Subject: Pallet carrier for our overhead monorails

We plan, build and run monorail systems in bottling plants, and we look after them ourselves. We need an electric overhead carrier for one Euro pallet of bottle crates. We expect to build 60 a year, each with 4.4 m of track and its hangers.

The pallet (1,200 x 800 mm) rides with its long side along the rail. Payload is 1,200 kg, and pallet and load stand up to 2.0 m high. The carrier takes and gives pallets by itself on either side, at 575 mm above the floor and 12 m/min.

The rail is the VDI 3643 section, 180 x 60 mm, with its top at 3,655 mm. Roof steel crosses it every 1.75 m, with two M20 holes 110 mm apart at 4,050 mm. The smallest curve has a radius of 1,500 mm. We want 100 m/min on straights, reached within 4 s loaded, and 60 m/min in that curve. Bottles stand loose in the crates, so they mustn't be thrown sideways.

Stations have floor guides 94 mm apart under the rail, with tops at 165 mm. Stops must be within 10 mm. Nothing may hang lower than 100 mm. Keep the carrier within 2.8 m long, 1.2 m wide and 650 kg empty.

Carriers queue nose to tail, in curves too. No single fault may let one run into another at full speed. A dead carrier must be movable by hand. Each runs about 10,000 km a year in a hall where things get splashed: IP54, 400 V three-phase.

This is a middle-priced product: it must be sound and repairable, without luxury. We have a general steel shop with cutting, machining, welding and painting, and regular suppliers for castings, forgings, mouldings, extrusions, rubber, electronics and drives.

The designer's answer:

**What the pallet and the curve demand**

The carrier should weigh about 500 kg, so 1,700 kg runs on the rail when loaded. On two wheels that is 1,700 x 9.81 / 2 = 8.3 kN each.

In the 1,500 mm curve at 60 m/min (1 m/s), the carrier's middle runs on a radius of 1,253 mm. The side acceleration is (1/1.5)² x 1.253 = 0.56 m/s².

At a station the worst moment comes as the pallet leaves, with its centre over the last chain wheel, 455 mm off the rail: 11.8 kN x 0.455 m = 5.4 kNm.

**Four choices that set the layout**

| Question | Chosen | Alternative | Why it loses |
|---|---|---|---|
| Running gear | Two trolleys 1,650 apart, each on a swivel | One rigid frame | In the curve each trolley must turn asin(825/1,500) = 33.4°; fixed wheels would scrub |
| Hanger | Free to swing across the rail, damped | Rigid | 1,500 kg x 0.56 m/s², 2.0 m below the rail, is 1.7 kNm; over guide rollers 166 mm apart in height that is 10 kN, and the crates feel the side force |
| Frame | Portal with a post at each end | C-hook beside the pallet | The hook blocks one of the two transfer sides |
| Deck | Three chains | Rollers | The pallet's bottom boards lie parallel to the rollers; 100 mm boards would drop between them unless the pitch were about 50 mm |

**Trolleys that leave one side of the rail free**

Each trolley has two C-shaped side plates of 20 mm steel, 360 mm apart, so the rail's hangers pass on the open side. Two bearing cheeks and a lower bracket stand between them on milled ends, with dowels reamed through the bolted frame. The pieces of a frame therefore stay together as a set.

The wheel is 225 x 60 mm, polyurethane on iron, between two 6207 bearings. Eight guide rollers bear on both flanges with 0.5 mm play.

**Swivel and swing**

A 40 mm pin hangs from each lower bracket. It carries the load bar on a thrust bearing, and turns ±35°. Under 8 kN its 27 mm thread relief sees 8,000/573 = 14 MPa.

The hanger swings on two 35 mm pins in sealed spherical bearings. They sit 145 mm inboard of the swivels, so the 100 x 120 x 5 load bar sees only 7.5 kN x 0.145 m = 1.1 kNm, or 16 MPa.

In the curve the hanger's mass, about 1.6 m below these pins, swings out to a radius of 1,351 mm, so it leans atan(0.600/9.81) = 3.5°. The dampers' buffers touch at 3.5° too, and must be shortened to leave it free; the hard stop is at 5°. At 100 m/min it would want 11°, so the carrier slows before each curve.

Four dampers stand 365 mm off the axis and move 365 x sin 5° = 32 mm each way, within a 100 mm stroke. I allow 2 kN each.

**Portal and deck**

The top beam and posts are 120 x 120 x 4 tube. With the posts 190 mm outside the swing pins, the beam sees 1.4 kNm, about 27 MPa at its cable hole. Splayed legs carry the base.

The chains (10B-2) stand at 0 and ±565 mm, under the pallet's three rows of blocks. They slide on polyethylene strips. Levelling feet set the deck to the stations. A 90 mm roller under each end enters the floor guides and takes 5.4 kNm / 3.1 m / 2 = 0.9 kN.

**Force against drive**

| Axis | Needed | Available |
|---|---|---|
| Travel | 1,700 kg x 1.67/4 m/s² + 2% rolling = 1,040 N | 10.1 Nm x 17.5 x 0.94 = 166 Nm; at 112.5 mm, 1,480 N |
| Chains | 11.8 kN x 0.2 x 43.2 mm = 102 Nm | 5.1 Nm x 32 x 0.9 = 147 Nm |

Run at 87 Hz, the 1.5 kW travel motor gives about 102 m/min. The 0.75 kW deck motor gives about 12 m/min.

The travel brake gives 5 Nm x 17.5 / 0.1125 m = 780 N. That stops the loaded carrier in about 3 m. Empty, it needs a grip of 780/2,450 = 0.32 at the driven wheel.

**Keeping carriers apart**

A read head on the rail's code strip reports position, and the hall's control allows more than 18 m/min only with 4 m free ahead. Separately, a two-channel distance sensor opens the stop chain at braking distance. On a straight, if one fails, the other still acts; in a curve only the hall's control keeps carriers apart.

On a straight, as long as the drive can brake, the bumper meets 18 m/min at most: ½ x 1,700 x 0.3² = 77 J of its 350. At full speed it would face 2,360 J, so it is no back-up there. Bumper and strike plate are bolted to the trolleys, so they follow the rail and meet in curves too.

**Making sixty a year**

Sixty sets don't pay for casting patterns or press tools. Plates are cut by laser or plasma, members are sawn from stock tube, and machining on plates is kept to seats, locating faces and holes.

| Pieces | Material | Process |
|---|---|---|
| Side plates, cheeks, lower brackets | S355, 20 mm | Laser; seats and ends machined |
| Load bar | S355 tube | Sawn, milled through for the sleeves |
| Posts, beam, legs, base, cross tubes | S235 tube | Sawn, welded |
| Yoke arms, cross arms, strand plates | S235 plate | Laser, welded |
| Swing lugs and eyes | S355 | Cut, soles milled, bored |
| Axles, swivel and swing pins | 42CrMo4 | Turned, seats ground |
| Deck shaft | C45 ground bar | Sawn, keyways milled |
| Wear strips | HDPE profile | Sawn, drilled |
| Controller case and lid | DC01, 2 mm | Laser, folded, powder-coated |
| Guards, hoods, small brackets | Galvanised sheet | Laser, folded |
| Rail; its hangers | 6063-T6; S355, 25 mm | Extrusion, sawn; laser |

When two loaded carriers queue, their nearest wheels stand 870 mm apart, and a rail hanger takes about 8.3 x (1 + 0.50 + 0.06) = 13 kN. At 212 mm from the middle of its 115 mm upright that is 55 MPa nominal, more at the inner radii. A wheel at the rail's end, 700 mm past the last hanger, makes it 8.3 x (1.40 + 0.90) = 19 kN and 80 MPa, unless the joint to the next length shares it; that joint isn't in the model yet.

Wheels, guide rollers, bearings, dampers, gearmotors, chains, sprockets, conductor bars, sensors and inverters are bought.

**Cables across two moving joints**

The collector feeds a controller on the drive trolley. One 22 mm conduit leaves it through a clamp that points outward, so it hangs beside the load bar as the trolley turns. It then drops to the top beam. From there the cables run inside the trailing post and two legs to the deck motor and the photocells' hub.

**Assembly and service**

1. Weld and paint the load bar, hanger and deck frame.
2. Build the trolleys and hang the load bar from their pins.
3. Build the deck, close its chains and set it in the hanger.
4. Run the trolleys onto the open rail end, lift the hanger, and bolt its swing lugs under the load bar.
5. Fit the dampers, plug in, level the deck and test the brakes.

The swing lugs unbolt, so a hanger comes down without touching the trolleys. Sprocket keys slide in from the free side of each strand.

**Check against the brief**

| Target | Verdict |
|---|---|
| 1,200 kg | To be tested; of the sections worked out, the payload loads the base's long tubes most, as the pallet leaves: 11.8 kN x 800/690 / 2 x 0.245 m = 1.7 kNm, about 115 MPa; as this recurs at every transfer, their welds' fatigue life must be worked out |
| Load 2.0 m high | Met: 2,505 mm from chains to top beam |
| Transfer at 575 mm, either side, 12 m/min | Met by calculation |
| 100 m/min within 4 s | Met: (1,480 − 334)/1,700 = 0.67 m/s², 2.5 s |
| 1,500 mm curve at 60 m/min, no side throw | Swivels met: 33.4° of 35°; side throw open, as the 3.5° lean already meets the dampers' buffers until they are shortened; the swing on entering the curve is to be tested |
| Rail, roof steel | Met: 180 x 60 mm, top at 3,655 mm; hangers every 1,750 mm, holes 110 mm apart at 4,050 mm |
| Floor guides | Met: roller 90 in 94, at 131 to 155 mm height |
| 100 mm floor clearance | Met: 131 mm |
| 2.8 x 1.2 m | Met hanging plumb: 2,530 x 1,056 mm; in the curve the deck leans out by about 165 mm more |
| 650 kg empty | About 500 kg estimated; to be weighed |
| Stop within 10 mm | To be tested |
| No full-speed collision after one fault | Missed: a broken gearbox or key isn't covered, as both means brake through them, so the trailing wheel needs its own 780 N brake in the stop chain, with a hand release, and a seat for its 88 Nm on the trailing trolley, its cable along the load bar and its share of the 24 V supply are still to be worked out; missed in curves, where one fault of the hall's control can let two carriers meet at 60 m/min; other faults on straights to be tested, with two independent means |
| Queueing in curves | Missed: one carrier at a time may enter a curve; on straights they queue nose to tail. A speed monitor in the stop chain must hold carriers to 18 m/min from a braking distance before each curve to its end, unless sensors there, separate from the hall's control, show it and its exit empty; then they can close up in it; what tells the monitor of a curve, apart from the hall's control, is still to be worked out |
| Moved by hand | Met for two people, with about 330 N loaded if the 2% rolling resistance proves right in a test; the clutch lever is 3.8 m up, so it ends in a 20 mm eye for a hooked pole and nobody climbs; the trailing brake's hand release must get one too |
| 10,000 km a year | Wheel bearings (25.5 kN / 4.15 kN)³ = 232 million turns of 0.71 m, about 160,000 km fully loaded; tyre wear to be tested |
| IP54, 400 V | Drives and seals chosen for it, enclosure to be tested; missed at the conductor bars and collector, which are open; sliding contacts can't be sealed, so will you accept splash guards over the rail instead? |
| Middle price | Not costed; pieces, hours and bought units must be priced before release |

Weak spots:
- The distance sensor sees only along a straight, so one carrier at a time may enter a curve, and none can queue there.
- The pallet has no stops and is held by friction. Each transfer side needs a stop that opens only at a station. What opens it, and what keeps it shut without power, is still to be worked out.
- A wet rail lengthens braking, so the sensor's trip distance and the hall's 4 m must be set by tests on one, with either wheel's brake working alone.
- The dampers' folded lugs see about 170 MPa at 2 kN, reversing with the swing, so that force must be measured and the lugs made thicker if their welds then fail in fatigue by calculation.
- The station rollers' M12 studs need the supplier's confirmation at 0.9 kN.

The model that follows has the clutch lever's eye, but none of the changes still called for above. All of them hold up its release, and so does your answer on the splash guards, which must hang before the bars go live.

design.py (build123d, millimetres) builds the pieces and their assembly, and ends with product, the parts list, where each made piece names the folder of its shop programs. Its other words: bodies: what moves as one, the first standing still; joins: how the copies of a body hold; joints: a tree, each at 0 in the pose drawn; stops: copies that meet at the end of a range; loops: pins that close a linkage; couples: gears, screws, belts and cables; cables: drawn only; order: each copy with the way it comes from, and how far; show: about six seconds of the product at work; stands: false if it is held, hung or bolted down; mounted: what a wall, door or bench holds; carries: the load of its use; yearly: how many are made in a year; spec: the ratings, loads, sizes and flows of such a product; drives: what moves each axis; tools: tool points with their payload; unit: two parts of one bought reducer or screw; tolerances: datums, sizes and fits that matter, by piece. Part 1 of 5:

FILE: design.py
"""Overhead monorail carrier for one Euro pallet, with a damped hanger and a three-strand chain deck."""

import math
from collections import namedtuple
from functools import cache

from build123d import *


# The carrier is laid out with X along the rail toward the drive trolley, and heights from the hall's floor; CARRIER turns this into the product's frame.
# Of a pair, copy 1 is at the trailing end or on the -Y side.
Tube = namedtuple("Tube", "w h wall r")  # EN 10219 hollow section

# Track
RAIL_TOP, RAIL_H, RAIL_W = 3655, 180, 60  # VDI 3643 rail, 180 x 60
RAIL_FLANGE, RAIL_WEB = 16, 10
RAIL_L = 4400  # one straight length of the circuit
BRACKET_X = (-2000, -250, 1500)
BRACKET_H, BRACKET_ARM, BRACKET_REACH = 530, 90, 155
BRACKET_T, BRACKET_BACK, BRACKET_HEEL_R, BRACKET_THROAT_R = 25, 115, 80, 120
RIB_Z, RIB_H, RIB_T = (-45, -105), 20, 6  # two ribs along the back of the web take the brackets' screws
LEDGE_W, LEDGE_T, LEDGE_BOTTOM, LEDGE_SCREW_X = 100, 15, -145, 35  # the bracket's foot, on which the rail's top flange lies
POLES, POLE_PITCH, POLE_TOP, EARTH_POLE = 6, 14, -38, 3  # L1, L2, L3, earth, command, message
BAR_W, BAR_T, BAR_FACE, COMB_DEPTH, COMB_MARGIN, COMB_LIP = 7, 3, 20, 22, 16, 3
ANCHOR_X, HANGER_PITCH, HANGER_W = -155, 620, 20  # the comb's one fixed point, and the clips that it slides in
HANGER_BACK, HANGER_WALL, HANGER_HOOK, HANGER_PLAY, HANGER_SCREW_Z = 5, 2, 5, 0.3, (-63, -83)
CODE_Z, CODE_H = -144, 28
CURVE_R, TRAVEL_SPEED, CURVE_SPEED = 1500, 100, 60  # the circuit's smallest curve; m/min on the straight and in that curve

# Trolleys; heights count from the top of the rail
TROLLEY_X = 825
WHEEL_D, WHEEL_W, TYRE_T = 225, 60, 15
WHEEL_HUB, WHEEL_BORE = 64, 40
AXLE_Z = WHEEL_D / 2
PLATE_T, TROLLEY_INSIDE = 20, 360
SIDE_OUT = TROLLEY_INSIDE / 2 + PLATE_T
BACK_Y, BACK_W, JAW_BOTTOM, JAW_TOP, HEAD_BOTTOM, HEAD_TOP = -140, 55, -237, -188, 15, 80
GUIDE_D, GUIDE_W, GUIDE_X, GUIDE_PLAY, GUIDE_LIFT = 70, 24, 130, 0.5, 15
GUIDE_Y = RAIL_W / 2 + GUIDE_PLAY + GUIDE_D / 2
CHEEK_IN, CHEEK_OUT = GUIDE_Y - PLATE_T / 2, GUIDE_Y + PLATE_T / 2
CHEEK_BOTTOM, CHEEK_BOSS, CHEEK_PCD = 20, 65, 100
CHEEK_SCREW_Z, CHEEK_DOWEL_Z = (41, 59), (29, 71)
BEARING_BORE, BEARING_D, BEARING_W, BEARING_SHOULDER, AXLE_SHOULDER = 35, 72, 17, 62, 46  # 6207
BEARING_FLOAT = 0.2  # at each cheek's shoulder, so that the frame's tolerance never preloads the pair
BEARING_SEAT, AXLE_END = BEARING_W + BEARING_FLOAT, CHEEK_IN + BEARING_W + 1
CAP_T, CAP_THREAD = 6, 8
GEAR_FLANGE_H, GEAR_FLANGE_T, GEAR_FLANGE_R, GEAR_THREAD, GEAR_SCREW, PILOT_L = 184, 12, 15, 10, (50, 80), 2  # the travel gearbox's flange and its spigot
DRIVE_END_D, DRIVE_END, GEAR_KEY_AT = 28, 180, 130
SADDLE_Z, SADDLE_W, SADDLE_SCREW_Y, SADDLE_DOWEL_Y = -220, 176, (-68, -25, 25, 68), (-47, 47)  # the lower bracket
COVER_W, COVER_H, COVER_T, COVER_Z = 410, 245, 3, -96
MOUNT_X, MOUNT_Z, MOUNT_RISE = (TROLLEY_INSIDE + PLATE_T) / 2, -108, 90
COLLECTOR_SCREW_Z, COLLECTOR_W, COLLECTOR_T = (-55, -100), 112, 42
COLLECTOR_X, COLLECTOR_EAR, COLLECTOR_EAR_T, READER_X, READER_PITCH = -90, 20, 4, -145, 30

Key = namedtuple("Key", "w h length depth hub")  # DIN 6885 A, with the depths of its ways in shaft and hub
WHEEL_KEY, GEAR_KEY = Key(12, 8, 50, 5, 3.3), Key(8, 7, 70, 4, 3.3)
SPROCKET_KEY, DECK_KEY = Key(10, 8, 40, 5, 3.3), Key(10, 8, 70, 5, 3.3)
K6, H7, G6, RUN = 0.01, 0.02, 0.02, 0.06  # a tight shaft, a sliding bore, a sliding shaft, a running bore

# Load bar, swivels and swing
LOAD_BAR, LOAD_BAR_Z, LOAD_BAR_TAIL, LOAD_BAR_NOSE = Tube(100, 120, 5, 10), 3350, -990, 950
LOAD_BAR_TOP, LOAD_BAR_BOTTOM = LOAD_BAR_Z + LOAD_BAR.h / 2, LOAD_BAR_Z - LOAD_BAR.h / 2
END_T = 8
PIN_D, PIN_HEAD_D, PIN_HEAD_T, PIN_L, PIN_TIGHT, PIN_LOOSE = 40, 60, 12, 228, 0.06, 0.04  # tight in the bracket, f7 in the bushes
PIN_THREAD, PIN_PITCH, PIN_NECK_D, PIN_RELIEF = 30, 2, 27, 5
SLEEVE_D, SLEEVE_BORE, SLEEVE_RELIEF, SLEEVE_Z, SLEEVE_RECESS, BUSH_SEAT, NIPPLE_Z = 70, 44, 45, 3272, 17, 88, 9
BUSH_L, BUSH_FLANGE_D, BUSH_FLANGE_T, BUSH_TIGHT = 40, 52, 2.5, 0.05  # ISO 4379 bushes: s6 outside, and 40 H8 inside once pressed into 44 H7
SWIVEL_PLAY = 2.5  # over the upper bush: 1.2 to 3.1 with the lower bracket's plate at +1.3 and -0.6 (EN 10029), so the nut always seats the collar
SLEEVE_L = RAIL_TOP + SADDLE_Z - SWIVEL_PLAY - BUSH_FLANGE_T - SLEEVE_Z
THRUST_D, THRUST_H = 60, 13  # 51108
COLLAR_D, COLLAR_H = 58, 10
COLLAR_Z = SLEEVE_Z + SLEEVE_RECESS - THRUST_H - COLLAR_H
NUT_FLATS, NUT_H, NUT_BODY, NUT_CROWN_D, NUT_SLOT, LOCK_D = 46, 33, 24, 42, 7, 6  # DIN 935 M30 x 2, and the bolt that locks it
SWIVEL_RANGE = 35
SWING_X, SWING_Z, SWING_RANGE = 680, 3245, 5
SWING_PAD_L, SWING_PAD_W, SWING_PAD_T, SWING_PAD_WINDOW, SWING_BOLT_Y, SWING_BOLT_HOLE = 110, 190, 12, (25, 28), 78, 13.5
SWING_BASE, SWING_FOOT = LOAD_BAR_BOTTOM - SWING_PAD_T - SWING_Z, 24  # from the axis to the sole of lugs and eyes, and the height of their feet
SWING_PIN_D, SWING_PIN_L, FORK_GAP, FORK_T, FORK_NOSE = 35, 116, 46, 25, 28
EYE_T, EYE_CROWN, EYE_HALF, EYE_CORNER, EYE_SHOULDER, EYE_SHOULDER_D, SPOT_FACE_D = 30, 40, 58, 8, 5, 50, 26
BALL_D, BALL_W, BALL_INNER_W, BALL_SPHERE = 55, 20, 25, 47  # GE35-UK-2RS, lined with PTFE
SWING_SPACER_D, SWING_SPACER_PLAY = 42, 0.2  # spacers locate the leading eye in its fork; the trailing one floats 8 each way
CIRCLIP_D, CIRCLIP_T, CIRCLIP_GROOVE = 58, 2, 2.15  # DIN 472, 55 x 2
KEEPER_W, KEEPER_H, KEEPER_T, KEEPER_FLAT, KEEPER_SCREW, SWING_PIN_OUT = 80, 18, 6, 13, (30, 22), 16
YOKE_T, YOKE_TIP = 12, 390
# Nose and strike plate turn with their trolleys, so that they follow the rail through a curve and meet there before the hangers do.
NOSE_ARM, NOSE_ARM_L, NOSE_GROMMET_X, NOSE_SENSOR_X = Tube(60, 60, 4, 8), 430, 25, 92
NOSE_ARM_X, NOSE_ARM_Z = TROLLEY_X + 150, LOAD_BAR_TOP - NOSE_ARM.h / 2 - 2
BUMPER_D, BUMPER_L, BUMPER_THREAD, BUMPER_STUD = 63, 70, 12, 14
STRIKE_W, STRIKE_H, STRIKE_T, STRIKE_NECK, STRIKE_RISE = 300, 56, 12, 170, 18
SENSOR_SIZE, SENSOR_Z, SENSOR_PITCH = (56, 30, 80), 3266, 50
TARGET_W, TARGET_H, TARGET_T, TARGET_Z = 780, 210, 3, 3240
TARGET_STUDS = [(y, z) for y in (-68, 68) for z in (-45, 80)]
CLIP_AT, CONDUIT_D = (150, -70, 3436), 22
# The conduit leaves the controller outward through a clamp, so that it hangs beside the load bar at every swivel angle
ELBOW_RISE, ELBOW_L, ELBOW_DIP, CLAMP_AT, CONDUIT_CORNER = 40, 50, 30, 70, 160
CLAMP_L, CLAMP_H, CLAMP_W, CLAMP_PITCH = 50, 36, 30, 33  # DIN 3015-1, for 22
STAY_T, STAY_X, STAY_DEPTH, STAY_STUDS = 3, (-22, 34), 30, ((-10, -42), (22, -42))  # the clamp's bracket

# Hanger
POST, POST_X, POST_FOOT = Tube(120, 120, 4, 8), 870, 1275
POST_IN, POST_OUT = POST_X - POST.w / 2, POST_X + POST.w / 2
BEAM, BEAM_Z, BEAM_CAP_T = Tube(120, 120, 4, 8), 3140, 4
BEAM_TOP, BEAM_BOTTOM = BEAM_Z + BEAM.h / 2, BEAM_Z - BEAM.h / 2
KNEE, KNEE_REACH = Tube(120, 80, 4, 8), 125
LEG, LEG_ANGLE, BASE_Z = Tube(120, 50, 3, 6), 17, 185
LEG_SLOPE, LEG_COS = math.tan(math.radians(LEG_ANGLE)), math.cos(math.radians(LEG_ANGLE))
LEG_L, LEG_HOLE_AT = (POST_FOOT - BASE_Z) / LEG_COS, 830
END_TUBE, LONG_TUBE, LONG_TUBE_Y = Tube(120, 60, 4, 8), Tube(60, 60, 4, 8), 345
BASE_TOP = BASE_Z + END_TUBE.h
GUSSET_T, GUSSET_BOTTOM, GUSSET_LAP, GUSSET_HOLE_Z = 3, 890, 7, 928
ARM_T, ARM_BOTTOM, ARM_TOP, LUG_W, LUG_T = 12, 2520, 2600, 40, 5
DAMPER_Y, DAMPER_LOW, DAMPER_HIGH, DAMPER_GAP = 365, 2620, 3065, 26
DAMPER_X, DAMPER_L = POST_IN + DAMPER_GAP / 2, DAMPER_HIGH - DAMPER_LOW
DAMPER_TUBE_D, DAMPER_BODY_D, DAMPER_NECK, DAMPER_STROKE = 44, 34, 32, 100
DAMPER_EYE_W = 25  # leaves 1 of end play for the folded lug, its weld and the paint
DAMPER_BUFFER, BUFFER_ANGLE = 30, 3.5  # the rubber buffer inside, and the swing at which it touches
INLET_X, INLET_Y, INLET_PITCH = -170, -18, 50
STATION_D, STATION_X, STATION_PAD, STATION_PAD_T = 90, 860, 50, 15

# Chain deck
DECK_Z, STRAND_X, STRAND_GAP, STRAND_T = 575, (-565, 0, 565), 60, 4
STRAND_OUT = STRAND_GAP / 2 + STRAND_T
STRAND_TOP, STRAND_BOTTOM, STRAND_NOSE, DROP_Y, DROP_BOTTOM, DROP_CORNER = 566, 440, 510, 160, 285, 55
PITCH, CHAIN_H, ROLLER_D, ROW_PITCH, INNER_W, CHAIN_W = 15.875, 14.7, 10.16, 16.59, 9.65, 33  # ISO 606 10B-2, straight plates
IDLER_TEETH, SPROCKET_TEETH = 13, 17
IDLER_R, SPROCKET_R = (PITCH / 2 / math.sin(math.pi / n) for n in (IDLER_TEETH, SPROCKET_TEETH))
IDLER_Y, IDLER_Z = 455, DECK_Z - CHAIN_H / 2 - IDLER_R
SNUB_Y, SNUB_Z, SNUB_TRAVEL, IDLER_SLEEVE_D = 85, 450, 16, 20
SIGHT_AT, SIGHT_D = (22, 480), 11  # two plain holes over the drive shaft
SHAFT_Z, SHAFT_D, SHAFT_TAIL, SHAFT_NOSE = 355, 35, -920, 655
SPROCKET_HUB_D, SPROCKET_HUB_END, SPROCKET_SCREW_AT, KEY_RUN = 69, 29, 22, 70
FLANGE_PITCH, FLANGE_HOLE, FLANGE_T, FLANGE_H, INSERT_END, FLANGE_SCREW_AT = 130, 16, 15, 34, 44.4, 39  # UCFL 207
SPACER_D, SPACER_WALL, WASHER_T = 18, 2.5, 2.5
STRAND_OUTWARD = (-1, 1, 1)  # the side of each strand that carries its flange bearing
BED, BED_L = Tube(60, 30, 4, 8), 820
STRIP_W, STRIP_T, STRIP_LIP, STRIP_CHANNEL, STRIP_SCREWS = 56, 15, 4, 40, (-370, -185, 0, 185, 370)
BED_TOP = DECK_Z - CHAIN_H - STRIP_T
DECK_TUBE, CROSS_Z, FOOT_BOTTOM, FOOT_TOP = Tube(60, 60, 3, 6), 368, 330, 480
FOOT_PLATE_T, PAD_L, PAD_W, PAD_T, PAD_PITCH, FOOT_BASE_T, FOOT_L = 20, 130, 44, 10, 80, 10, 100
FOOT_HOLE, FOOT_WASHER_D, FOOT_WASHER_T = 15, 24, 2  # each foot floats 3.5 every way on its M8 screws, for the tolerance of two weldments
BLOCK_T, BLOCK_H, BLOCK_Y, BLOCK_Z, JACK_X, JACK_D, JACK_L, GUARD_SCREW_Z = 20, 50, 145, 440, 19, 8, 80, 425
GUARD_W, GUARD_T, GUARD_Z, GUARD_RISE = 58, 1.5, 287, 50
GEARBOX_X, TORQUE_Y, TORQUE_T, TORQUE_LUG_T, TORQUE_BUSH_D, TORQUE_BUSH_L = -825, -150, 10, 12, 32, 20
SHELF_Z, SHELF_T, SHELF_BAR, SHELF_TAB, SHELF_SCREW_Y, SHELF_SCREW_Z = 540, 5, 50, (200, 300), (220, 280), 504
HOOD_X, HOOD_W, HOOD_H, HOOD_DEPTH, HOOD_T, HOOD_ROD = 740, 56, 100, 40, 3, 20
HOOD_Y, LONG_ROD, SHORT_ROD = (-500, -390, -265, 265, 390, 500), 100, 55
BEAM_LEVEL = DECK_Z + 111  # all six light beams meet the pallet's cross boards, which run unbroken over its fork tunnels
CELL_H, CELL_DEPTH, CELL_DROP, CELL_PITCH = 36, 32, 10, 20
ROD_D, HUB_PITCH, HUB_PORTS = 12, 150, (-55, -35, -15, 15, 35, 55)

# Gearmotors: output axis Y with the flange at y = 0, motor along -X; a hollow shaft without a seat is bored through and floats on its axle
Gearmotor = namedtuple("Gearmotor", "bore seat key width r axis_y axis_z neck d length cowl box box_w box_out")
TRAVEL = Gearmotor(DRIVE_END_D, None, GEAR_KEY, 135, 70, -90, 12.5, 130, 176, 200, 200, (-355, -165), 150, -235)
DECK = Gearmotor(SHAFT_D, GEARBOX_X - SHAFT_TAIL, DECK_KEY, 105, 62, -55, 0, 95, 140, 180, 150, (-300, -110), 140, -220)
DECK_FLANGE_D, DECK_PCD, DECK_THREAD, DECK_THREAD_L = 104, 80, 8, 17
GEAR_WALL, GEAR_INSET = 7, 12  # the gear cases, behind their flanges
TRAVEL_RATIO, DECK_RATIO = 17.5, 32
RETAINER_T, RETAINER_D, RETAINER_THREAD = 6, 10, 22  # the screw that draws the deck's hollow shaft onto its seat
BOX_COVER, BOX_RIBS, BOX_RIB_PITCH = 18, 4, 26  # the terminal boxes' covers, and the ribs on the travel motor's

# Controller: X along the rail, Y up, Z out from its back
CASE_W, CASE_H, CASE_T = 2 * SIDE_OUT, 242, 2  # between its end walls
MOUNT_HOLE, SEAL_D, SEAL_T = 7, 11, 1  # its back lies on the side plates' edges, and is screwed there from inside over bonded seals
LID_W, LID_H, LID_D, PILLAR_L, PILLAR_AT = 414, 252, 16, 105, (180, 100)
GASKET_T, GASKET_W, GASKET_SQUEEZE, WINDOW_T = 5, 10, 1.6, 2  # the lid seats on the pillars
CASE_D = CASE_T + PILLAR_L - GASKET_T + GASKET_SQUEEZE
LID_Z = CASE_T + PILLAR_L + CASE_T
WINDOW_AT, WINDOW_W, WINDOW_H = (-30, 0), 80, 26
LAMPS, LAMP_HOLE = [(x, y) for y in (28, -38) for x in (-19, 19)], 8  # from the window's middle
LID_CAPS = ((165, -80, 28, 35), (165, 67, 16, 20), (5, 95, 6, 9))  # blanking caps: place, hole and head
VENT_X, VENT_Z = 140, 70  # two breathers in the bottom wall
POWER_SOCKETS, SIGNAL_SOCKETS = [(-1, 55, 55), (-1, -55, 55)], [(-1, 0, 55), (1, -5, 80), (1, 40, 80)]  # wall, height and depth
ISOLATOR_AT, ISOLATOR_BODY, ISOLATOR_THREAD, ISOLATOR_NECK = (-58, 58), (44, 40, 42), 22, 10  # on the leading wall
FEED_AT, READER_LEAD_AT, FEED_D, LEAD_D = (-60, -55), (-165, -72), 10, 5
SINK_AT, SINK_L, SINK_BASE, SINK_DEPTH, FINS, FIN_T, FIN_PITCH = (76, 18), 130, 8, 80, 23, 1.5, 9
Module = namedtuple("Module", "x y w h depth pitch", defaults=(0,))
TERMINALS, SUPPLY, CONTACTOR, COUPLER = Module(-125, -102, 64, 24, 44), Module(-15, -92, 90, 50, 66), Module(90, -92, 60, 45, 66), Module(-70, 102, 60, 26, 44)
SAFETY_RELAY = Module(35, 103, 90, 23, 70)
TRAVEL_INVERTER = Module(SINK_AT[0] + 3.5 * FIN_PITCH, SINK_AT[1], 110, 104, 70, 10 * FIN_PITCH)
DECK_INVERTER, EAR = Module(SINK_AT[0] - 7.5 * FIN_PITCH, SINK_AT[1], 64, 104, 70, 4 * FIN_PITCH), 12
CLINCHED, COOLED = [TERMINALS, CONTACTOR, SUPPLY, COUPLER, SAFETY_RELAY], [TRAVEL_INVERTER, DECK_INVERTER]  # the inverters are screwed through the wall to the heat sink
RESISTOR_AT, RESISTOR_SIZE, RESISTOR_LIFT, RESISTOR_PITCH, RESISTOR_EAR_T = (120, 45), (110, 60, 16), 8, 128, 2  # outside, on the top wall
EARTH_D, CASE_EARTH, LID_EARTH, COVER_EARTH = 4, (-140, -64), (-160, 85), (-100, 16)  # earth studs
BOARD_W, BOARD_H, BOARD_T, BOARD_POST, BOARD_HOLES = 160, 100, 1.6, 85, [(x, y) for x in (-75, 0, 75) for y in (-45, 45)]
BOARD_PORTS = {"supply": (-35, -50), "contactor": (45, -50), "distance sensor": (80, -24), "bumper": (80, -3), "travel inverter": (80, 20), "deck inverter": (62, 50),
               "safety relay": (37, 50), "rail bus": (-35, 50), "travel brake": (-80, 17), "hanger": (-80, -9), "read head": (61, -50)}  # plugs round the board's edge

# Load
PALLET_L, PALLET_W, PALLET_H = 1200, 800, 144  # EN 13698-1
CRATE_L, CRATE_W, CRATE_H, CRATE_FLOOR, LAYERS = 300, 400, 326, 8, 5

X, Y, Z = Vector(1, 0, 0), Vector(0, 1, 0), Vector(0, 0, 1)
BOTH = (-1, 1)
UP = (Align.CENTER, Align.CENTER, Align.MIN)
CUT = Mode.SUBTRACT
COARSE = {3: 0.5, 4: 0.7, 5: 0.8, 6: 1, 8: 1.25, 10: 1.5, 12: 1.75, 16: 2}
CORE = {3: 2.5, 4: 3.3, 5: 4.2, 6: 5, 8: 6.8, 10: 8.5, 12: 10.2, 16: 14}
LEAD_IN = 0.5
EDGE_BREAK = 0.3  # on cut edges that hands meet, where a piece is too large to tumble


# ---------------------------------------------------------------- features

def frame(origin, z_dir=Z, x_dir=None):
    """A place whose Z points along z_dir."""
    return Plane(origin=origin, x_dir=x_dir, z_dir=z_dir).location


def corners(half_x, half_y, r=0):
    return [(sx * half_x, sy * half_y, r) for sx, sy in ((-1, -1), (1, -1), (1, 1), (-1, 1))]


def mirrored(half):
    """The whole outline of a half that lies at x > 0."""
    return [*half, *[(-x, *rest) for x, *rest in reversed(half)]]


def bolt_circle(pcd):
    return [(pcd / 2 * math.cos(math.radians(a)), pcd / 2 * math.sin(math.radians(a))) for a in (45, 135, 225, 315)]


def outline(points, holes=(), plane=Plane.XY):
    """A sketch through corners (x, y) or (x, y, radius), less round holes (x, y, d)."""
    with BuildSketch(plane) as sketch:
        Polygon(*[p[:2] for p in points], align=None)
        for x, y, *r in points:
            if r and r[0]:
                fillet(sketch.vertices().sort_by_distance((x, y, 0))[0], r[0])
        for x, y, d in holes:
            with Locations((x, y)):
                Circle(d / 2, mode=CUT)
    return sketch.sketch


def hollow_section(tube, plane=Plane.XY):
    with BuildSketch(plane) as sketch:
        RectangleRounded(tube.w, tube.h, tube.r)
        RectangleRounded(tube.w - 2 * tube.wall, tube.h - 2 * tube.wall, tube.r - tube.wall, mode=CUT)
    return sketch.sketch


def block(x0, x1, y0, y1, z0, z1, mode=Mode.ADD):
    with Locations(((x0 + x1) / 2, (y0 + y1) / 2, (z0 + z1) / 2)):
        Box(abs(x1 - x0), abs(y1 - y0), abs(z1 - z0), mode=mode)


def boss(start, along, d, length, mode=Mode.ADD):
    with Locations(frame(start, along)):
        Cylinder(d / 2, length, align=UP, mode=mode)


def hexagon(across_flats, z0, z1, mode=Mode.ADD):
    with BuildSketch(Plane.XY.offset(z0)) as sketch:
        RegularPolygon(across_flats / 2, 6, major_radius=False)
    extrude(sketch.sketch, z1 - z0, mode=mode)


def turn(profile, origin=(0, 0, 0), along=Z, mode=Mode.ADD):
    """Revolves a closed profile of (radius, height) about an axis."""
    plane = Plane(origin=origin, z_dir=along)
    points = [plane.from_local_coords((r, 0, z)) for r, z in profile]
    revolve(Face(Wire.make_polygon(points)), Axis(origin, along), mode=mode)


def ring_profile(bore, d, z0, z1, c=LEAD_IN):
    a, b = bore / 2, d / 2
    return [(a + c, z0), (b - c, z0), (b, z0 + c), (b, z1 - c), (b - c, z1), (a + c, z1), (a, z1 - c), (a, z0 + c)]


def keyway(key, shaft_d, centre, length):
    """A round-ended way in a shaft along Z, open toward +X."""
    with BuildSketch(Plane((shaft_d / 2 - key.depth, 0, centre), Z, X)) as sketch:
        SlotOverall(length, key.w)
    extrude(sketch.sketch, key.h, mode=CUT)


# A jig-drilled hole. thread: its tapped length; sink: the diameter of its lead-in or countersink; a blind one ends in the drill's point.
Drilling = namedtuple("Drilling", "at along d depth thread ream sink blind", defaults=(0, False, 0, False))


def tapped(at, along, d, wall):
    return Drilling(at, along, d, wall, thread=wall, sink=(d + 2 * LEAD_IN) * (wall >= 8))


def blind_tapped(at, along, d, thread):
    return Drilling(at, along, d, thread + 3 * COARSE[d], thread=thread, sink=d + 2 * LEAD_IN, blind=True)


def drill(holes):
    for hole in holes:
        r, low = hole.d / 2, (CORE[hole.d] if hole.thread else hole.d) / 2
        mouth = [(hole.sink / 2, -1), (hole.sink / 2, 0), (r, hole.sink / 2 - r)] if hole.sink else [(r, -1)]
        if not hole.blind:
            floor = [(r, hole.depth + 1), (0, hole.depth + 1)]
        else:
            step = [(r, hole.thread), (low, hole.thread)] if hole.thread else []
            floor = [*step, (low, hole.depth), (0, hole.depth + low / math.tan(math.radians(59)))]
        turn([(0, -1), *mouth, *floor], hole.at, hole.along, CUT)


# Folded sheet: a base outline on z = 0, and flanges that fold up on the left of start-end, each drawn from the end of its bend.
Flange = namedtuple("Flange", "start end points holes angle next", defaults=((), 90, None))
Sheet = namedtuple("Sheet", "t r points holes flanges")


def plain_flange(start, end, length, holes=(), r=0, angle=90, next=None):
    w = math.dist(start, end)
    return Flange(start, end, [(0, 0), (w, 0), (w, length, r), (0, length, r)], holes, angle, next)


def fold(sheet, flange, plane=Plane.XY):
    a, b = (plane.from_local_coords(p) for p in (flange.start, flange.end))
    along, up, angle = (b - a).normalized(), plane.z_dir, math.radians(flange.angle)
    centre = a + up * (sheet.t + sheet.r)
    revolve(Face(Wire.make_polygon([a, b, b + up * sheet.t, a + up * sheet.t])), Axis(centre, along), flange.angle)
    normal = up * math.cos(angle) - up.cross(along) * math.sin(angle)
    leaf = Plane(centre - normal * (sheet.t + sheet.r), along, normal)
    extrude(outline(flange.points, flange.holes, leaf), sheet.t, normal)
    if flange.next:
        fold(sheet, flange.next, leaf)


def folded(sheet):
    extrude(outline(sheet.points, sheet.holes), sheet.t, Z)
    for flange in sheet.flanges:
        fold(sheet, flange)


def break_edges(part, flanges=()):
    """Breaks the outline of a plate's two faces; on a folded sheet the break runs on round its flanges."""
    bends = [(Vector(flange.start) + Vector(flange.end)) / 2 for flange in flanges]
    rim = [edge for face in part.faces().sort_by(SortBy.AREA)[-2:] for edge in face.outer_wire().edges()]
    chamfer([edge for edge in rim if all(math.dist((bend.X, bend.Y), (edge.center().X, edge.center().Y)) > 0.1 for bend in bends)], EDGE_BREAK)


def break_ends(tube):
    """Breaks both sawn ends of a tube, inside and out."""
    fillet([edge for end in tube.faces() if end.inner_wires() for edge in end.edges()], EDGE_BREAK)


def tray(w, h, depth, t, holes):
    """A box with four walls that meet corner to corner."""
    base, lap = [p[:2] for p in corners(w / 2 - 2 * t, h / 2 - 2 * t)], t - 0.2
    walls = []
    for start, end in ((base[0], base[3]), (base[3], base[2]), (base[2], base[1]), (base[1], base[0])):
        s, top = math.dist(start, end), depth - 2 * t
        walls.append(Flange(start, end, [(0, 0), (s, 0), (s + lap, lap), (s + lap, top), (-lap, top), (-lap, lap)], []))
    return Sheet(t, t, base, holes, walls)


# ---------------------------------------------------------------- track

RAIL_BACK = RAIL_WEB / 2 + RIB_T
RAIL_HALF = [(RAIL_W / 2, -RAIL_H), (RAIL_W / 2, RAIL_FLANGE - RAIL_H), (RAIL_WEB / 2 + 3, RAIL_FLANGE - RAIL_H), (RAIL_WEB / 2, RAIL_FLANGE + 3 - RAIL_H),
             (RAIL_WEB / 2, -RAIL_FLANGE - 3), (RAIL_WEB / 2 + 3, -RAIL_FLANGE), (RAIL_W / 2, -RAIL_FLANGE), (RAIL_W / 2, 0)]
RAIL_RIBS = [(y, z + s * RIB_H / 2) for z in reversed(RIB_Z) for y, s in ((RAIL_WEB / 2, -1), (RAIL_BACK, -1), (RAIL_BACK, 1), (RAIL_WEB / 2, 1))]
RAIL_SECTION = [*RAIL_HALF[:4], *RAIL_RIBS, *mirrored(RAIL_HALF)[4:]]
POLE_Z = [POLE_TOP - k * POLE_PITCH for k in range(POLES)]
COMB_TOP, COMB_BOTTOM, COMB_BACK = POLE_Z[0] + COMB_MARGIN, POLE_Z[-1] - COMB_MARGIN, -RAIL_WEB / 2 - HANGER_BACK
COMB_SCREW_Z = (COMB_TOP - 4.5, COMB_BOTTOM + 4.5)
HANGER_X = [ANCHOR_X + s * k * HANGER_PITCH for s in BOTH for k in (1, 2, 3)]
HANGER_SCREWS = [(x, z) for x in (*HANGER_X, ANCHOR_X) for z in HANGER_SCREW_Z]
LEDGE_SCREWS = [(s * LEDGE_SCREW_X, z) for s in BOTH for z in RIB_Z]
RAIL_HOLES = [*[tapped((x + offset, RAIL_BACK, z), -Y, 10, RAIL_WEB + RIB_T) for x in BRACKET_X for offset, z in LEDGE_SCREWS],
              *[Drilling((x, -RAIL_WEB / 2, z), Y, 4, RAIL_WEB, thread=RAIL_WEB) for x, z in [*HANGER_SCREWS, *[(ANCHOR_X, z) for z in COMB_SCREW_Z]]]]


@cache
def make_rail():
    with BuildPart() as rail:
        extrude(outline(RAIL_SECTION, plane=Plane.YZ), RAIL_L / 2, both=True)
        chamfer(rail.faces().filter_by(Axis.X).edges(), EDGE_BREAK)
        drill(RAIL_HOLES)
    return rail.part


@cache
def make_rail_bracket():
    """C-hanger: it reaches the rail from the side that the trolleys leave open, and bolts to the roof steel."""
    arm, back, toe, soffit = BRACKET_ARM / 2, BRACKET_REACH + BRACKET_BACK, RAIL_BACK + LEDGE_T, BRACKET_H - BRACKET_ARM
    points = [(toe, -arm), (back, -arm, 90), (back, soffit, 80), (back - 130, BRACKET_H, 40), (-100, BRACKET_H, 10), (-100, soffit, 10),
              (50, soffit, 60), (BRACKET_REACH, soffit - 90, BRACKET_THROAT_R), (BRACKET_REACH, arm, BRACKET_HEEL_R), (toe, arm)]
    with BuildPart() as bracket:
        extrude(outline(points, [(y, BRACKET_H - arm, 22) for y in (-55, 55)]), BRACKET_T, Z)
        chamfer(bracket.faces().filter_by(Axis.Z).edges(), EDGE_BREAK)
    return bracket.part


def ledge_outline(stock=0):
    return outline(mirrored([(LEDGE_W / 2, LEDGE_BOTTOM, 8), (LEDGE_W / 2, stock - RAIL_FLANGE)]))


@cache
def make_bracket_foot():
    """Welded across the bracket's end. Its milled top edge carries the rail's top flange; the screws, reached from behind, only draw the rail against it."""
    with BuildPart() as foot:
        extrude(ledge_outline(), LEDGE_T, Z)
        with Locations(*LEDGE_SCREWS):
            Hole(5.5)
    return foot.part


@cache
def make_conductor_comb():
    """Fixed at one point; its ends move 2.2 in their clips for 20 K."""
    with BuildPart() as comb:
        block(-RAIL_L / 2, RAIL_L / 2, COMB_BACK, COMB_BACK - COMB_LIP, COMB_BOTTOM, COMB_TOP)
        block(-RAIL_L / 2, RAIL_L / 2, COMB_BACK, COMB_BACK - COMB_DEPTH, POLE_Z[-1] - POLE_PITCH / 2, POLE_Z[0] + POLE_PITCH / 2)
        for z in POLE_Z:
            block(-RAIL_L / 2, RAIL_L / 2, BAR_T - BAR_FACE, COMB_BACK - COMB_DEPTH, z - BAR_W / 2, z + BAR_W / 2, CUT)
        for z in COMB_SCREW_Z:
            boss((ANCHOR_X, COMB_BACK, z), -Y, 4.5, COMB_LIP, CUT)
    return comb.part


HANGER_HOLES = [Drilling((0, COMB_BACK, z), Y, 4.5, HANGER_BACK, sink=10) for z in HANGER_SCREW_Z]


@cache
def make_comb_hanger():
    """Its hooks hold the comb's lips with play."""
    low, high, mouth = COMB_BOTTOM - HANGER_PLAY, COMB_TOP + HANGER_PLAY, COMB_BACK - COMB_LIP - HANGER_PLAY
    with BuildPart() as hanger:
        block(-HANGER_W / 2, HANGER_W / 2, -RAIL_WEB / 2, mouth - HANGER_WALL, low - HANGER_WALL, high + HANGER_WALL)
        block(-HANGER_W, HANGER_W, COMB_BACK, mouth, low, high, CUT)
        block(-HANGER_W, HANGER_W, COMB_BACK, mouth - HANGER_WALL, low + HANGER_HOOK, high - HANGER_HOOK, CUT)
        drill(HANGER_HOLES)
    return hanger.part


@cache
def make_comb_anchor():
    with BuildPart() as anchor:
        block(-HANGER_W / 2, HANGER_W / 2, -RAIL_WEB / 2, COMB_BACK, COMB_BOTTOM, COMB_TOP)
        drill([*HANGER_HOLES, *[Drilling((0, COMB_BACK, z), Y, 4.5, HANGER_BACK) for z in COMB_SCREW_Z]])
    return anchor.part


@cache
def make_conductor_bar():
    with BuildPart() as bar:
        block(-RAIL_L / 2, RAIL_L / 2, 0, BAR_T, -BAR_W / 2, BAR_W / 2)
    return bar.part


@cache
def make_code_strip():
    with BuildPart() as strip:
        block(-RAIL_L / 2, RAIL_L / 2, 0, -1, -CODE_H / 2, CODE_H / 2)
    return strip.part


# ---------------------------------------------------------------- trolleys

SADDLE_MID = SADDLE_Z + PLATE_T / 2
CHEEK_SCREWS, SADDLE_SCREWS = [(s * GUIDE_Y, z) for s in BOTH for z in CHEEK_SCREW_Z], [(y, SADDLE_MID) for y in SADDLE_SCREW_Y]
SIDE_SCREWS = [*CHEEK_SCREWS, *SADDLE_SCREWS]
# Cheeks and lower bracket stand between the side plates on milled ends, with two dowels in each.
# The dowels' holes are reamed through both pieces with the frame bolted up, and its five pieces stay together as a set.
SIDE_DOWELS = [*[(s * GUIDE_Y, z) for s in BOTH for z in CHEEK_DOWEL_Z], *[(y, SADDLE_MID) for y in SADDLE_DOWEL_Y]]
DOWEL_D, DOWEL_L, DOWEL_THREAD = 6, 32, 6  # flush with the side plate, where a puller draws it
SIDE_PLATE_HOLES = [*[Drilling((y, z, PLATE_T), -Z, 11, PLATE_T) for y, z in SIDE_SCREWS],
                    *[Drilling((y, z, PLATE_T), -Z, DOWEL_D + H7, PLATE_T, ream=True, sink=DOWEL_D + 1) for y, z in SIDE_DOWELS],
                    *[blind_tapped((BACK_Y, MOUNT_Z + s * MOUNT_RISE, PLATE_T / 2), X, 6, 13) for s in BOTH]]


def dowel_seat(at, along):
    return Drilling(at, along, DOWEL_D - H7, DOWEL_L - PLATE_T + 2, ream=True, sink=DOWEL_D + 1, blind=True)


CHEEK_HOLES = [*[blind_tapped((s * TROLLEY_INSIDE / 2, z - AXLE_Z, PLATE_T / 2), X * -s, 10, 23) for s in BOTH for z in CHEEK_SCREW_Z],
               *[dowel_seat((s * TROLLEY_INSIDE / 2, z - AXLE_Z, PLATE_T / 2), X * -s) for s in BOTH for z in CHEEK_DOWEL_Z],
               *[blind_tapped((s * GUIDE_X, CHEEK_BOTTOM - AXLE_Z, PLATE_T / 2), Y, 12, 20) for s in BOTH]]
CAP_SCREWS, GEAR_SCREWS = bolt_circle(CHEEK_PCD), [p[:2] for p in corners(*GEAR_SCREW)]
CAP_HOLES, GEAR_HOLES = ([tapped((x, y, PLATE_T), -Z, d, PLATE_T) for x, y in points] for points, d in ((CAP_SCREWS, CAP_THREAD), (GEAR_SCREWS, GEAR_THREAD)))
SADDLE_HOLES = [*[blind_tapped((s * TROLLEY_INSIDE / 2, y, PLATE_T / 2), X * -s, 10, 23) for s in BOTH for y in SADDLE_SCREW_Y],
                *[dowel_seat((s * TROLLEY_INSIDE / 2, y, PLATE_T / 2), X * -s) for s in BOTH for y in SADDLE_DOWEL_Y],
                *[tapped((s * GUIDE_X, t * GUIDE_Y, PLATE_T), -Z, 12, PLATE_T) for s in BOTH for t in BOTH]]


@cache
def make_side_plate():
    """The C that wraps one side of the rail; X is across the rail."""
    throat, shoulder = BACK_Y + BACK_W, BACK_Y + HEAD_TOP - HEAD_BOTTOM - 5
    points = [(BACK_Y, JAW_BOTTOM, 20), (135, JAW_BOTTOM, 6), (90, JAW_TOP, 30), (throat, JAW_TOP, 30), (throat, HEAD_BOTTOM, 45),
              (92, HEAD_BOTTOM, 10), (92, HEAD_TOP, 14), (shoulder, HEAD_TOP, 10), (BACK_Y, HEAD_BOTTOM, 20)]
    with BuildPart() as plate:
        extrude(outline(points), PLATE_T, Z)
        break_edges(plate)
        drill(SIDE_PLATE_HOLES)
    return plate.part


CHEEK_END = (CHEEK_BOTTOM - AXLE_Z, HEAD_TOP - AXLE_Z)  # from the axle


def cheek_outline(stock=0):
    (bottom, top), half = CHEEK_END, TROLLEY_INSIDE / 2 + stock
    with BuildSketch() as sketch:
        Polygon(*mirrored([(half, bottom), (half, top), (CHEEK_BOSS, top), (CHEEK_BOSS, 0)]), align=None)
        Circle(CHEEK_BOSS)
        fillet([v for v in sketch.vertices() if abs(v.Y - top) < 0.1 and abs(v.X) < half - 1], 25)
    return sketch.sketch


def drive_cheek_outline(stock=0):
    (bottom, top), half = CHEEK_END, TROLLEY_INSIDE / 2 + stock
    return outline(mirrored([(half, bottom), (half, top), (CHEEK_BOSS, top, 25), (CHEEK_BOSS, GEAR_FLANGE_H / 2, GEAR_FLANGE_R)]))


def bearing_seat():
    """Both bores are H7: the seat opens toward the wheel, and the shoulder behind it takes the gearbox's spigot."""
    seat, shoulder = BEARING_D / 2, BEARING_SHOULDER / 2
    turn([(0, 0), (seat + LEAD_IN, 0), (seat, LEAD_IN), (seat, BEARING_SEAT), (shoulder, BEARING_SEAT), (shoulder, PLATE_T), (0, PLATE_T)], mode=CUT)


@cache
def make_cheek():
    """Carries one wheel bearing and two guide rollers; z = 0 faces the wheel."""
    with BuildPart() as cheek:
        extrude(cheek_outline(), PLATE_T, Z)
        break_edges(cheek)
        bearing_seat()
        drill([*CAP_HOLES, *CHEEK_HOLES])
    return cheek.part


@cache
def make_drive_cheek():
    """A cheek that rises to carry the gearbox's flange."""
    with BuildPart() as cheek:
        extrude(drive_cheek_outline(), PLATE_T, Z)
        break_edges(cheek)
        bearing_seat()
        drill([*GEAR_HOLES, *CHEEK_HOLES])
    return cheek.part


@cache
def make_bearing_cap():
    with BuildPart() as cap:
        Cylinder(CHEEK_BOSS, CAP_T, align=UP)
        with Locations(*CAP_SCREWS):
            Hole((CAP_THREAD + 1) / 2)
    return cap.part


def saddle_outline(stock=0):
    return outline(corners(TROLLEY_INSIDE / 2 + stock, SADDLE_W / 2), [(s * GUIDE_X, 0, 40) for s in BOTH])


@cache
def make_lower_bracket():
    """Carries the swivel pin and the four lower guide rollers."""
    r = PIN_D / 2
    with BuildPart() as bracket:
        extrude(saddle_outline(), PLATE_T, Z)
        break_edges(bracket)
        turn([(0, 0), (r, 0), (r, PLATE_T - 1), (r + 1, PLATE_T), (0, PLATE_T)], mode=CUT)
        drill(SADDLE_HOLES)
    return bracket.part


def shaft_profile(start, steps, c=1):
    """Radius and height along a shaft of (diameter, end) steps, each with a lead-in on its outer corner."""
    points, z = [], start
    for k, (d, end) in enumerate(steps):
        before, after = steps[k - 1][0] if k else 0, steps[k + 1][0] if k + 1 < len(steps) else 0
        points += [(d / 2 - c, z), (d / 2, z + c)] if d > before else [(d / 2, z)]
        points += [(d / 2, end - c), (d / 2 - c, end)] if d > after else [(d / 2, end)]
        z = end
    return points


IDLE_AXLE_STEPS = [(BEARING_BORE + K6, -CHEEK_IN), (AXLE_SHOULDER, -WHEEL_HUB / 2), (WHEEL_BORE, WHEEL_HUB / 2 - 0.5), (BEARING_BORE + K6, AXLE_END)]
IDLE_AXLE = shaft_profile(-AXLE_END, IDLE_AXLE_STEPS)
DRIVE_AXLE = shaft_profile(-AXLE_END, [*IDLE_AXLE_STEPS, (DRIVE_END_D, DRIVE_END)])
WHEEL_SPACER = (BEARING_BORE + 0.1, AXLE_SHOULDER, CHEEK_IN - WHEEL_HUB / 2)


def solid_of(profile):
    return [(0, profile[0][1]), *profile, (0, profile[-1][1])]


@cache
def make_idle_axle():
    with BuildPart() as axle:
        turn(solid_of(IDLE_AXLE))
        keyway(WHEEL_KEY, WHEEL_BORE, 0, WHEEL_KEY.length)
    return axle.part


@cache
def make_drive_axle():
    """Its two bearings alone locate it; its greased end slides in the gearbox's hollow shaft, 5 clear of the shoulder."""
    with BuildPart() as axle:
        turn(solid_of(DRIVE_AXLE))
        keyway(WHEEL_KEY, WHEEL_BORE, 0, WHEEL_KEY.length)
        keyway(GEAR_KEY, DRIVE_END_D, GEAR_KEY_AT, GEAR_KEY.length)
    return axle.part


@cache
def make_wheel_spacer():
    bore, d, length = WHEEL_SPACER
    with BuildPart() as spacer:
        turn(ring_profile(bore, d, 0, length))
    return spacer.part


@cache
def make_key(key):
    """Lies along Z on x = 0, the floor of its way."""
    with BuildPart() as part:
        with BuildSketch(Plane((0, 0, 0), Z, X)):
            SlotOverall(key.length, key.w)
        extrude(amount=key.h)
    return part.part


@cache
def make_wheel_centre():
    bore, rim, hub, w = (WHEEL_BORE + H7) / 2, WHEEL_D / 2 - TYRE_T, WHEEL_HUB / 2, WHEEL_W / 2
    side = [(bore, hub - 1), (bore + 1, hub), (36, hub), (42, w - 8), (rim - 14, w - 8), (rim - 10, w), (rim, w)]
    with BuildPart() as centre:
        turn([*side, *[(r, -z) for r, z in reversed(side)]])
        block(0, WHEEL_BORE / 2 + WHEEL_KEY.hub, -WHEEL_KEY.w / 2 - H7, WHEEL_KEY.w / 2 + H7, -hub, hub, CUT)
    return centre.part


@cache
def make_wheel_tyre():
    r, w = WHEEL_D / 2, WHEEL_W / 2
    with BuildPart() as tyre:
        turn([(r - TYRE_T, -w), (r - 4, -w), (r, 3 - w), (r, w - 3), (r - 4, w), (r - TYRE_T, w)])
    return tyre.part


@cache
def make_ring(bore, d, width, c=LEAD_IN):
    with BuildPart() as ring:
        turn(ring_profile(bore, d, 0, width, c))
    return ring.part


@cache
def make_bearing_inner():
    """Inner ring of a 6207, with its balls."""
    with BuildPart() as ring:
        turn(ring_profile(BEARING_BORE, 47, 0, BEARING_W, 1))
        with Locations((0, 0, BEARING_W / 2)):
            Torus(26.8, 5.5)  # the row of balls
    return ring.part


@cache
def make_bearing_outer():
    """Outer ring of a 6207, with its two seals."""
    with BuildPart() as ring:
        turn(ring_profile(60, BEARING_D, 0, BEARING_W, 1))
        for z in (1, BEARING_W - 2):
            turn([(23.55, z), (31, z), (31, z + 1), (23.55, z + 1)])
        with Locations((0, 0, BEARING_W / 2)):
            Torus(26.8, 5.53, mode=CUT)
    return ring.part


STUD_THREAD, STUD_AXLE = 14, 15


@cache
def make_roller_stud():
    """M12 stud of a guide roller; z = 0 bears on the work."""
    top = GUIDE_LIFT + GUIDE_W
    with BuildPart() as stud:
        turn([(0, -STUD_THREAD), (5.4, -STUD_THREAD), (6, 0.6 - STUD_THREAD), (6, 0), (11, 0), (11, GUIDE_LIFT - 0.1), (STUD_AXLE / 2, GUIDE_LIFT - 0.1),
              (STUD_AXLE / 2, top - 4.9), (11, top - 4.9), (11, top - 0.5), (10.5, top), (0, top)])
        hexagon(8, top - 7, top, CUT)
    return stud.part


@cache
def make_roller(d):
    r, bore, top = d / 2, (STUD_AXLE + RUN) / 2, GUIDE_LIFT + GUIDE_W
    with BuildPart() as roller:
        turn([(bore, GUIDE_LIFT), (r - 2, GUIDE_LIFT), (r, GUIDE_LIFT + 2), (r, top - 2), (r - 2, top), (17, top), (17, top - 5), (bore, top - 5)])
    return roller.part


MOUNT_POINTS = [(s * MOUNT_X, MOUNT_Z + t * MOUNT_RISE) for s in BOTH for t in BOTH]


@cache
def make_trolley_cover():
    holes = [*[(x, z - COVER_Z, 6.6) for x, z in MOUNT_POINTS], *[(0, z - COVER_Z, 6.6) for z in COLLECTOR_SCREW_Z], (*COVER_EARTH, EARTH_D)]
    with BuildPart() as cover:
        extrude(outline(corners(COVER_W / 2, COVER_H / 2, 4), holes), COVER_T, Z)
        break_edges(cover)
    return cover.part


COLLECTOR_TOP, COLLECTOR_BOTTOM = POLE_Z[0] + 12, POLE_Z[-1] - 12
COLLECTOR_STUD_Z = (COLLECTOR_BOTTOM - COLLECTOR_EAR / 2, COLLECTOR_TOP + COLLECTOR_EAR / 2)


def collector(poles):
    """A block with two sprung arms and clip-on carbon shoes to each pole, in the trolley's coordinates."""
    front = BACK_Y + COLLECTOR_T
    block(-COLLECTOR_W / 2, COLLECTOR_W / 2, BACK_Y, front, COLLECTOR_BOTTOM, COLLECTOR_TOP)
    for z in poles:
        for s in BOTH:
            arm = [(s * 4, front), (s * 18, front), (s * 58, -40), (s * 44, -40)]
            extrude(outline(arm, plane=Plane.XY.offset(z - 4)), 8, Z)
            shoe = [(s * 24, -40), (s * 80, -40), (s * 80, -BAR_FACE - 5), (s * 75, -BAR_FACE), (s * 29, -BAR_FACE), (s * 24, -BAR_FACE - 5)]
            extrude(outline(shoe, plane=Plane.XY.offset(z - 2)), 4, Z)


@cache
def make_collector():
    """Its ears sit on studs outside the controller, and it comes off the trolley with it."""
    half = COLLECTOR_EAR / 2
    with BuildPart() as part:
        collector(POLE_Z)
        for z in COLLECTOR_STUD_Z:
            block(-half, half, BACK_Y, BACK_Y + COLLECTOR_EAR_T, z - half, z + half)
            boss((0, BACK_Y, z), Y, 6.6, COLLECTOR_EAR_T, CUT)
    return part.part


@cache
def make_earth_collector():
    with BuildPart() as part:
        collector([POLE_Z[EARTH_POLE]])
        for z in COLLECTOR_SCREW_Z:
            boss((0, BACK_Y, z), Y, 6, 14, CUT)
    return part.part


@cache
def make_sensor(w, h, depth, holes, lens, drop=0):
    """A sensor that looks along +Z, with M4 threads in its back; its body's middle lies drop under its lens."""
    with BuildPart() as sensor:
        extrude(outline([(x, y - drop, r) for x, y, r in corners(w / 2, h / 2, 3)]), depth - 1, Z)
        boss((0, 0, 0), Z, lens, depth)
        for x, y in holes:
            boss((x, y, 0), Z, 4, min(depth - 2, 9), CUT)
    return sensor.part


READER_HOLES = tuple((s * READER_PITCH / 2, 0) for s in BOTH)


# ---------------------------------------------------------------- gearmotors

def motor_axis(g):
    return (0, g.axis_y, g.axis_z)

@cache
def make_gear_case(g):
    hub = g.bore + 16
    side = lambda less: [(g.r - less, less - g.r, g.r - less - 1), (g.r - less, g.r - less, g.r - less - 1), (12 - g.neck + less, g.r - less), (12 - g.neck + less, less - g.r)]
    with BuildPart() as case:
        extrude(outline(side(0), plane=Plane.XZ.offset(GEAR_INSET)), g.width - GEAR_INSET, -Y)
        fillet([e for e in case.faces().sort_by(Axis.Y)[0].edges() if e.center().X > 13 - g.neck], 8)
        if g is TRAVEL:
            flange, pilot = corners(CHEEK_BOSS, GEAR_FLANGE_H / 2, GEAR_FLANGE_R), (BEARING_SHOULDER - G6) / 2
            extrude(outline(flange, [(x, z, GEAR_THREAD + 1) for x, z in GEAR_SCREWS], Plane.XZ), GEAR_FLANGE_T, -Y)
            turn([(hub / 2 + 3, 0), (pilot, 0), (pilot, PILOT_L - LEAD_IN), (pilot - LEAD_IN, PILOT_L), (hub / 2 + 3, PILOT_L)], along=Y)
            boss((-70, 1 - g.width, 25), -Y, 26, 17)
            block(-70, 80, -g.width - 8, -g.width - 16, 19, 31)
            for d, mode in ((32, Mode.ADD), (20, CUT)):  # the clutch lever's eye, clear of the case so that a pole's hook can pass
                boss((80, -g.width - 8, 25), -Y, d, 8, mode)
        else:
            boss((0, 0, 0), -Y, DECK_FLANGE_D, 14)
            for x, z in bolt_circle(DECK_PCD):
                boss((x, 0, z), -Y, DECK_THREAD, DECK_THREAD_L, CUT)
        boss((0, 1 - g.width, 0), -Y, hub + 22, 7)
        boss((-g.neck, g.axis_y, g.axis_z), X, min(g.d - 16, -2 * g.axis_y - 4), 14)
        extrude(outline(side(GEAR_WALL), plane=Plane.XZ.offset(GEAR_INSET + GEAR_WALL)), g.width - GEAR_INSET - 2 * GEAR_WALL, -Y, mode=CUT)
        boss((0, 0, 0), -Y, hub + RUN, g.width - 1, CUT)
        if g.seat:
            boss((0, 0, 0), -Y, 2 * RETAINER_D + 2, g.width + 6, CUT)
        boss((-g.neck, g.axis_y, g.axis_z), X, 20 + RUN, 30, CUT)
    return case.part


@cache
def make_gear_output(g):
    """Hollow shaft with its bevel wheel and, where it has a seat, its retaining disc."""
    bore, hub, face, end = (g.bore + H7) / 2, g.bore / 2 + 8, -g.axis_y - 13, g.width - 1.2
    shoulder, near, far = hub + 5, GEAR_INSET + GEAR_WALL + RUN, g.width - GEAR_WALL - RUN
    with BuildPart() as output:
        turn([(bore + 1, 3), (hub, 3), (hub, near), (shoulder, near), (shoulder, face - 14), (g.r - 10, face - 14), (g.r - 10, face), (hub, face),
              (hub, far - 6), (shoulder, far - 6), (shoulder, far), (hub, far), (hub, end), (bore, end), (bore, 4)], along=-Y)
        block(0, g.bore / 2 + g.key.hub, -3, -(g.seat or end), -g.key.w / 2 - H7, g.key.w / 2 + H7, CUT)
        if g.seat:
            boss((0, -g.seat, 0), -Y, 2 * hub, RETAINER_T)
            boss((0, -g.seat, 0), -Y, RETAINER_D + 1, RETAINER_T, CUT)
    return output.part


def motor_glands(g):
    """Where the cables enter the terminal box, and the way they come from."""
    if g is TRAVEL:
        return [((g.box[0] + x, g.box_out + 32, g.axis_z - g.box_w / 2), -Z, d, 18) for x, d in ((30, 26), (75, 18))]
    return [((g.box[0], g.box_out + 45, g.axis_z - 15), -X, 30, 95)]


@cache
def make_motor_housing(g):
    shell, front, back = g.d / 2 - 9, -g.neck, -g.neck - g.length
    (x0, x1), top, half = g.box, g.axis_y - g.d / 2 - 4, g.box_w / 2
    with BuildPart() as housing:
        with BuildSketch(Plane((front - 12, g.axis_y, g.axis_z), Y, -X)):
            with PolarLocations(shell + 3, 24):
                Rectangle(12, 3)
        extrude(amount=g.length - 24)
        boss((front, g.axis_y, g.axis_z), -X, 2 * shell, g.length)
        block(max(x0, back) + 30, x1 - 10, g.axis_y, top, g.axis_z - 40, g.axis_z + 40)
        box = [(x0, g.axis_z - half, 12), (x1, g.axis_z - half, 12), (x1, g.axis_z + half, 12), (x0, g.axis_z + half, 12)]
        extrude(outline(box, plane=Plane.XZ.offset(-top)), top - g.box_out, -Y)
        chamfer(housing.faces().sort_by(Axis.Y)[0].edges(), 5)
        with BuildSketch(Plane.XZ.offset(-g.box_out - BOX_COVER)):
            with Locations(((x0 + x1) / 2, g.axis_z)):
                Rectangle(x1 - x0 + 2, g.box_w + 2)
                RectangleRounded(x1 - x0 - 3, g.box_w - 3, 10.5, mode=CUT)
        extrude(amount=1.5, mode=CUT)
        if g is TRAVEL:
            with BuildSketch(Plane.XZ.offset(-g.box_out)):
                with Locations(((x0 + x1) / 2, g.axis_z)):
                    with GridLocations(1, BOX_RIB_PITCH, 1, BOX_RIBS):
                        SlotOverall(x1 - x0 - 30, 6)
            extrude(amount=3)
        for x in (x0 + 16, x1 - 16):
            for s in BOTH:
                boss((x, g.box_out, g.axis_z + s * (half - 16)), -Y, 10, 2)
        for at, way, d, length in motor_glands(g):
            boss(at, way, d, length)
        boss((front - 8, g.axis_y, g.axis_z), -X, 2 * shell - 10, g.length - 16, CUT)
        boss((front, g.axis_y, g.axis_z), -X, 20 + RUN, g.length, CUT)
    return housing.part


@cache
def make_motor_stator(g):
    out, bore, a, b = g.d / 2 - 14, g.d / 4, g.neck + 40, g.neck + g.length - 40
    with BuildPart() as stator:
        turn([(bore, a), (bore + 4, a), (bore + 4, a - 25), (out - 8, a - 25), (out - 8, a), (out, a), (out, b), (out - 8, b), (out - 8, b + 25), (bore + 4, b + 25), (bore + 4, b), (bore, b)], motor_axis(g), -X)
    return stator.part


@cache
def make_motor_rotor(g):
    """Pinion, cage rotor, brake disc and fan on one shaft."""
    back, cage, a = g.neck + g.length, g.d / 4 - 0.4, g.neck + 40
    with BuildPart() as rotor:
        turn([(0, g.bore / 2 + 14), (12, g.bore / 2 + 14), (12, g.r - 10), (10, g.r - 10), (10, g.neck + 8.1), (14, g.neck + 8.1), (14, a), (cage, a), (cage, back - 40), (14, back - 40), (14, back - 8.1), (10, back - 8.1),
              (10, back + 1), (g.d / 4, back + 1), (g.d / 4, back + 9), (10, back + 9), (10, back + 80), (g.d / 3, back + 80), (g.d / 3, back + 84), (16, back + 84), (16, back + 108), (0, back + 108)], motor_axis(g), -X)
        with BuildSketch(Plane((-back - 84, g.axis_y, g.axis_z), Y, -X)):
            with PolarLocations(g.d / 6 + 6, 8):
                Rectangle(g.d / 3 - 14, 2)
        extrude(amount=24)
    return rotor.part


@cache
def make_motor_brake(g):
    back, r = g.neck + g.length, g.d / 2 - 24
    with BuildPart() as brake:
        turn([(g.d / 4 + 1, back), (r, back), (r, back + 62), (12, back + 62), (12, back + 9.3), (g.d / 4 + 1, back + 9.3)], motor_axis(g), -X)
    return brake.part


@cache
def make_fan_cowl(g):
    back, r = g.neck + g.length, g.d / 2
    end, tip = back + g.cowl, g.d * 3 / 8
    with BuildPart() as cowl:
        turn([(r - 9, back - 10), (r, back - 10), (r, end - 32), (tip, end), (0, end), (0, end - 2), (tip - 1, end - 2), (r - 2, end - 33), (r - 2, back - 6), (r - 9, back - 6)], motor_axis(g), -X)
        with BuildSketch(Plane((2 - end, g.axis_y, g.axis_z), Y, -X)):
            with GridLocations(12, 1, 8, 1):
                Rectangle(9, g.d)
            Circle(tip - 12, mode=Mode.INTERSECT)
        extrude(amount=2, mode=CUT)
    return cowl.part


# ---------------------------------------------------------------- controller

def module_screws(m):
    """The inverters have two screws above and two below, the others one at each end."""
    if m.pitch:
        return [(m.x + x, m.y + y) for x, y, _ in corners(m.pitch / 2, (m.h + EAR) / 2)]
    return [(m.x + s * (m.w + EAR) / 2, m.y) for s in BOTH]


MODULE_SCREWS, SINK_SCREWS = ([p for m in modules for p in module_screws(m)] for modules in (CLINCHED, COOLED))
PILLARS, BOARD_STUDS = [p[:2] for p in corners(*PILLAR_AT)], [(x + WINDOW_AT[0], y + WINDOW_AT[1]) for x, y in BOARD_HOLES]
COLLECTOR_STUDS, READER_SCREWS = [(COLLECTOR_X, z - MOUNT_Z) for z in COLLECTOR_STUD_Z], [(READER_X + x, CODE_Z - MOUNT_Z) for x, _ in READER_HOLES]
GROMMET_HOLE, POWER_THREAD, SIGNAL_THREAD, CLINCH_HOLE = 20, 20, 12, 5.4
CASE_SCREWS = [(x, z - MOUNT_Z) for x, z in MOUNT_POINTS]
ELBOW = Pos(*POWER_SOCKETS[1][1:]) * Rot(0, 0, 90 + ELBOW_DIP) * Rot(180, 0, 0)  # on the socket wall's outside, with X along the conduit


def case_wall(side, holes):
    """The bottom or the top wall; its holes are (x, depth, d)."""
    y = side * (CASE_H / 2 - 2 * CASE_T)
    return plain_flange((-side * CASE_W / 2, y), (side * CASE_W / 2, y), CASE_D - 2 * CASE_T, [(CASE_W / 2 + side * x, z - 2 * CASE_T, d) for x, z, d in holes])
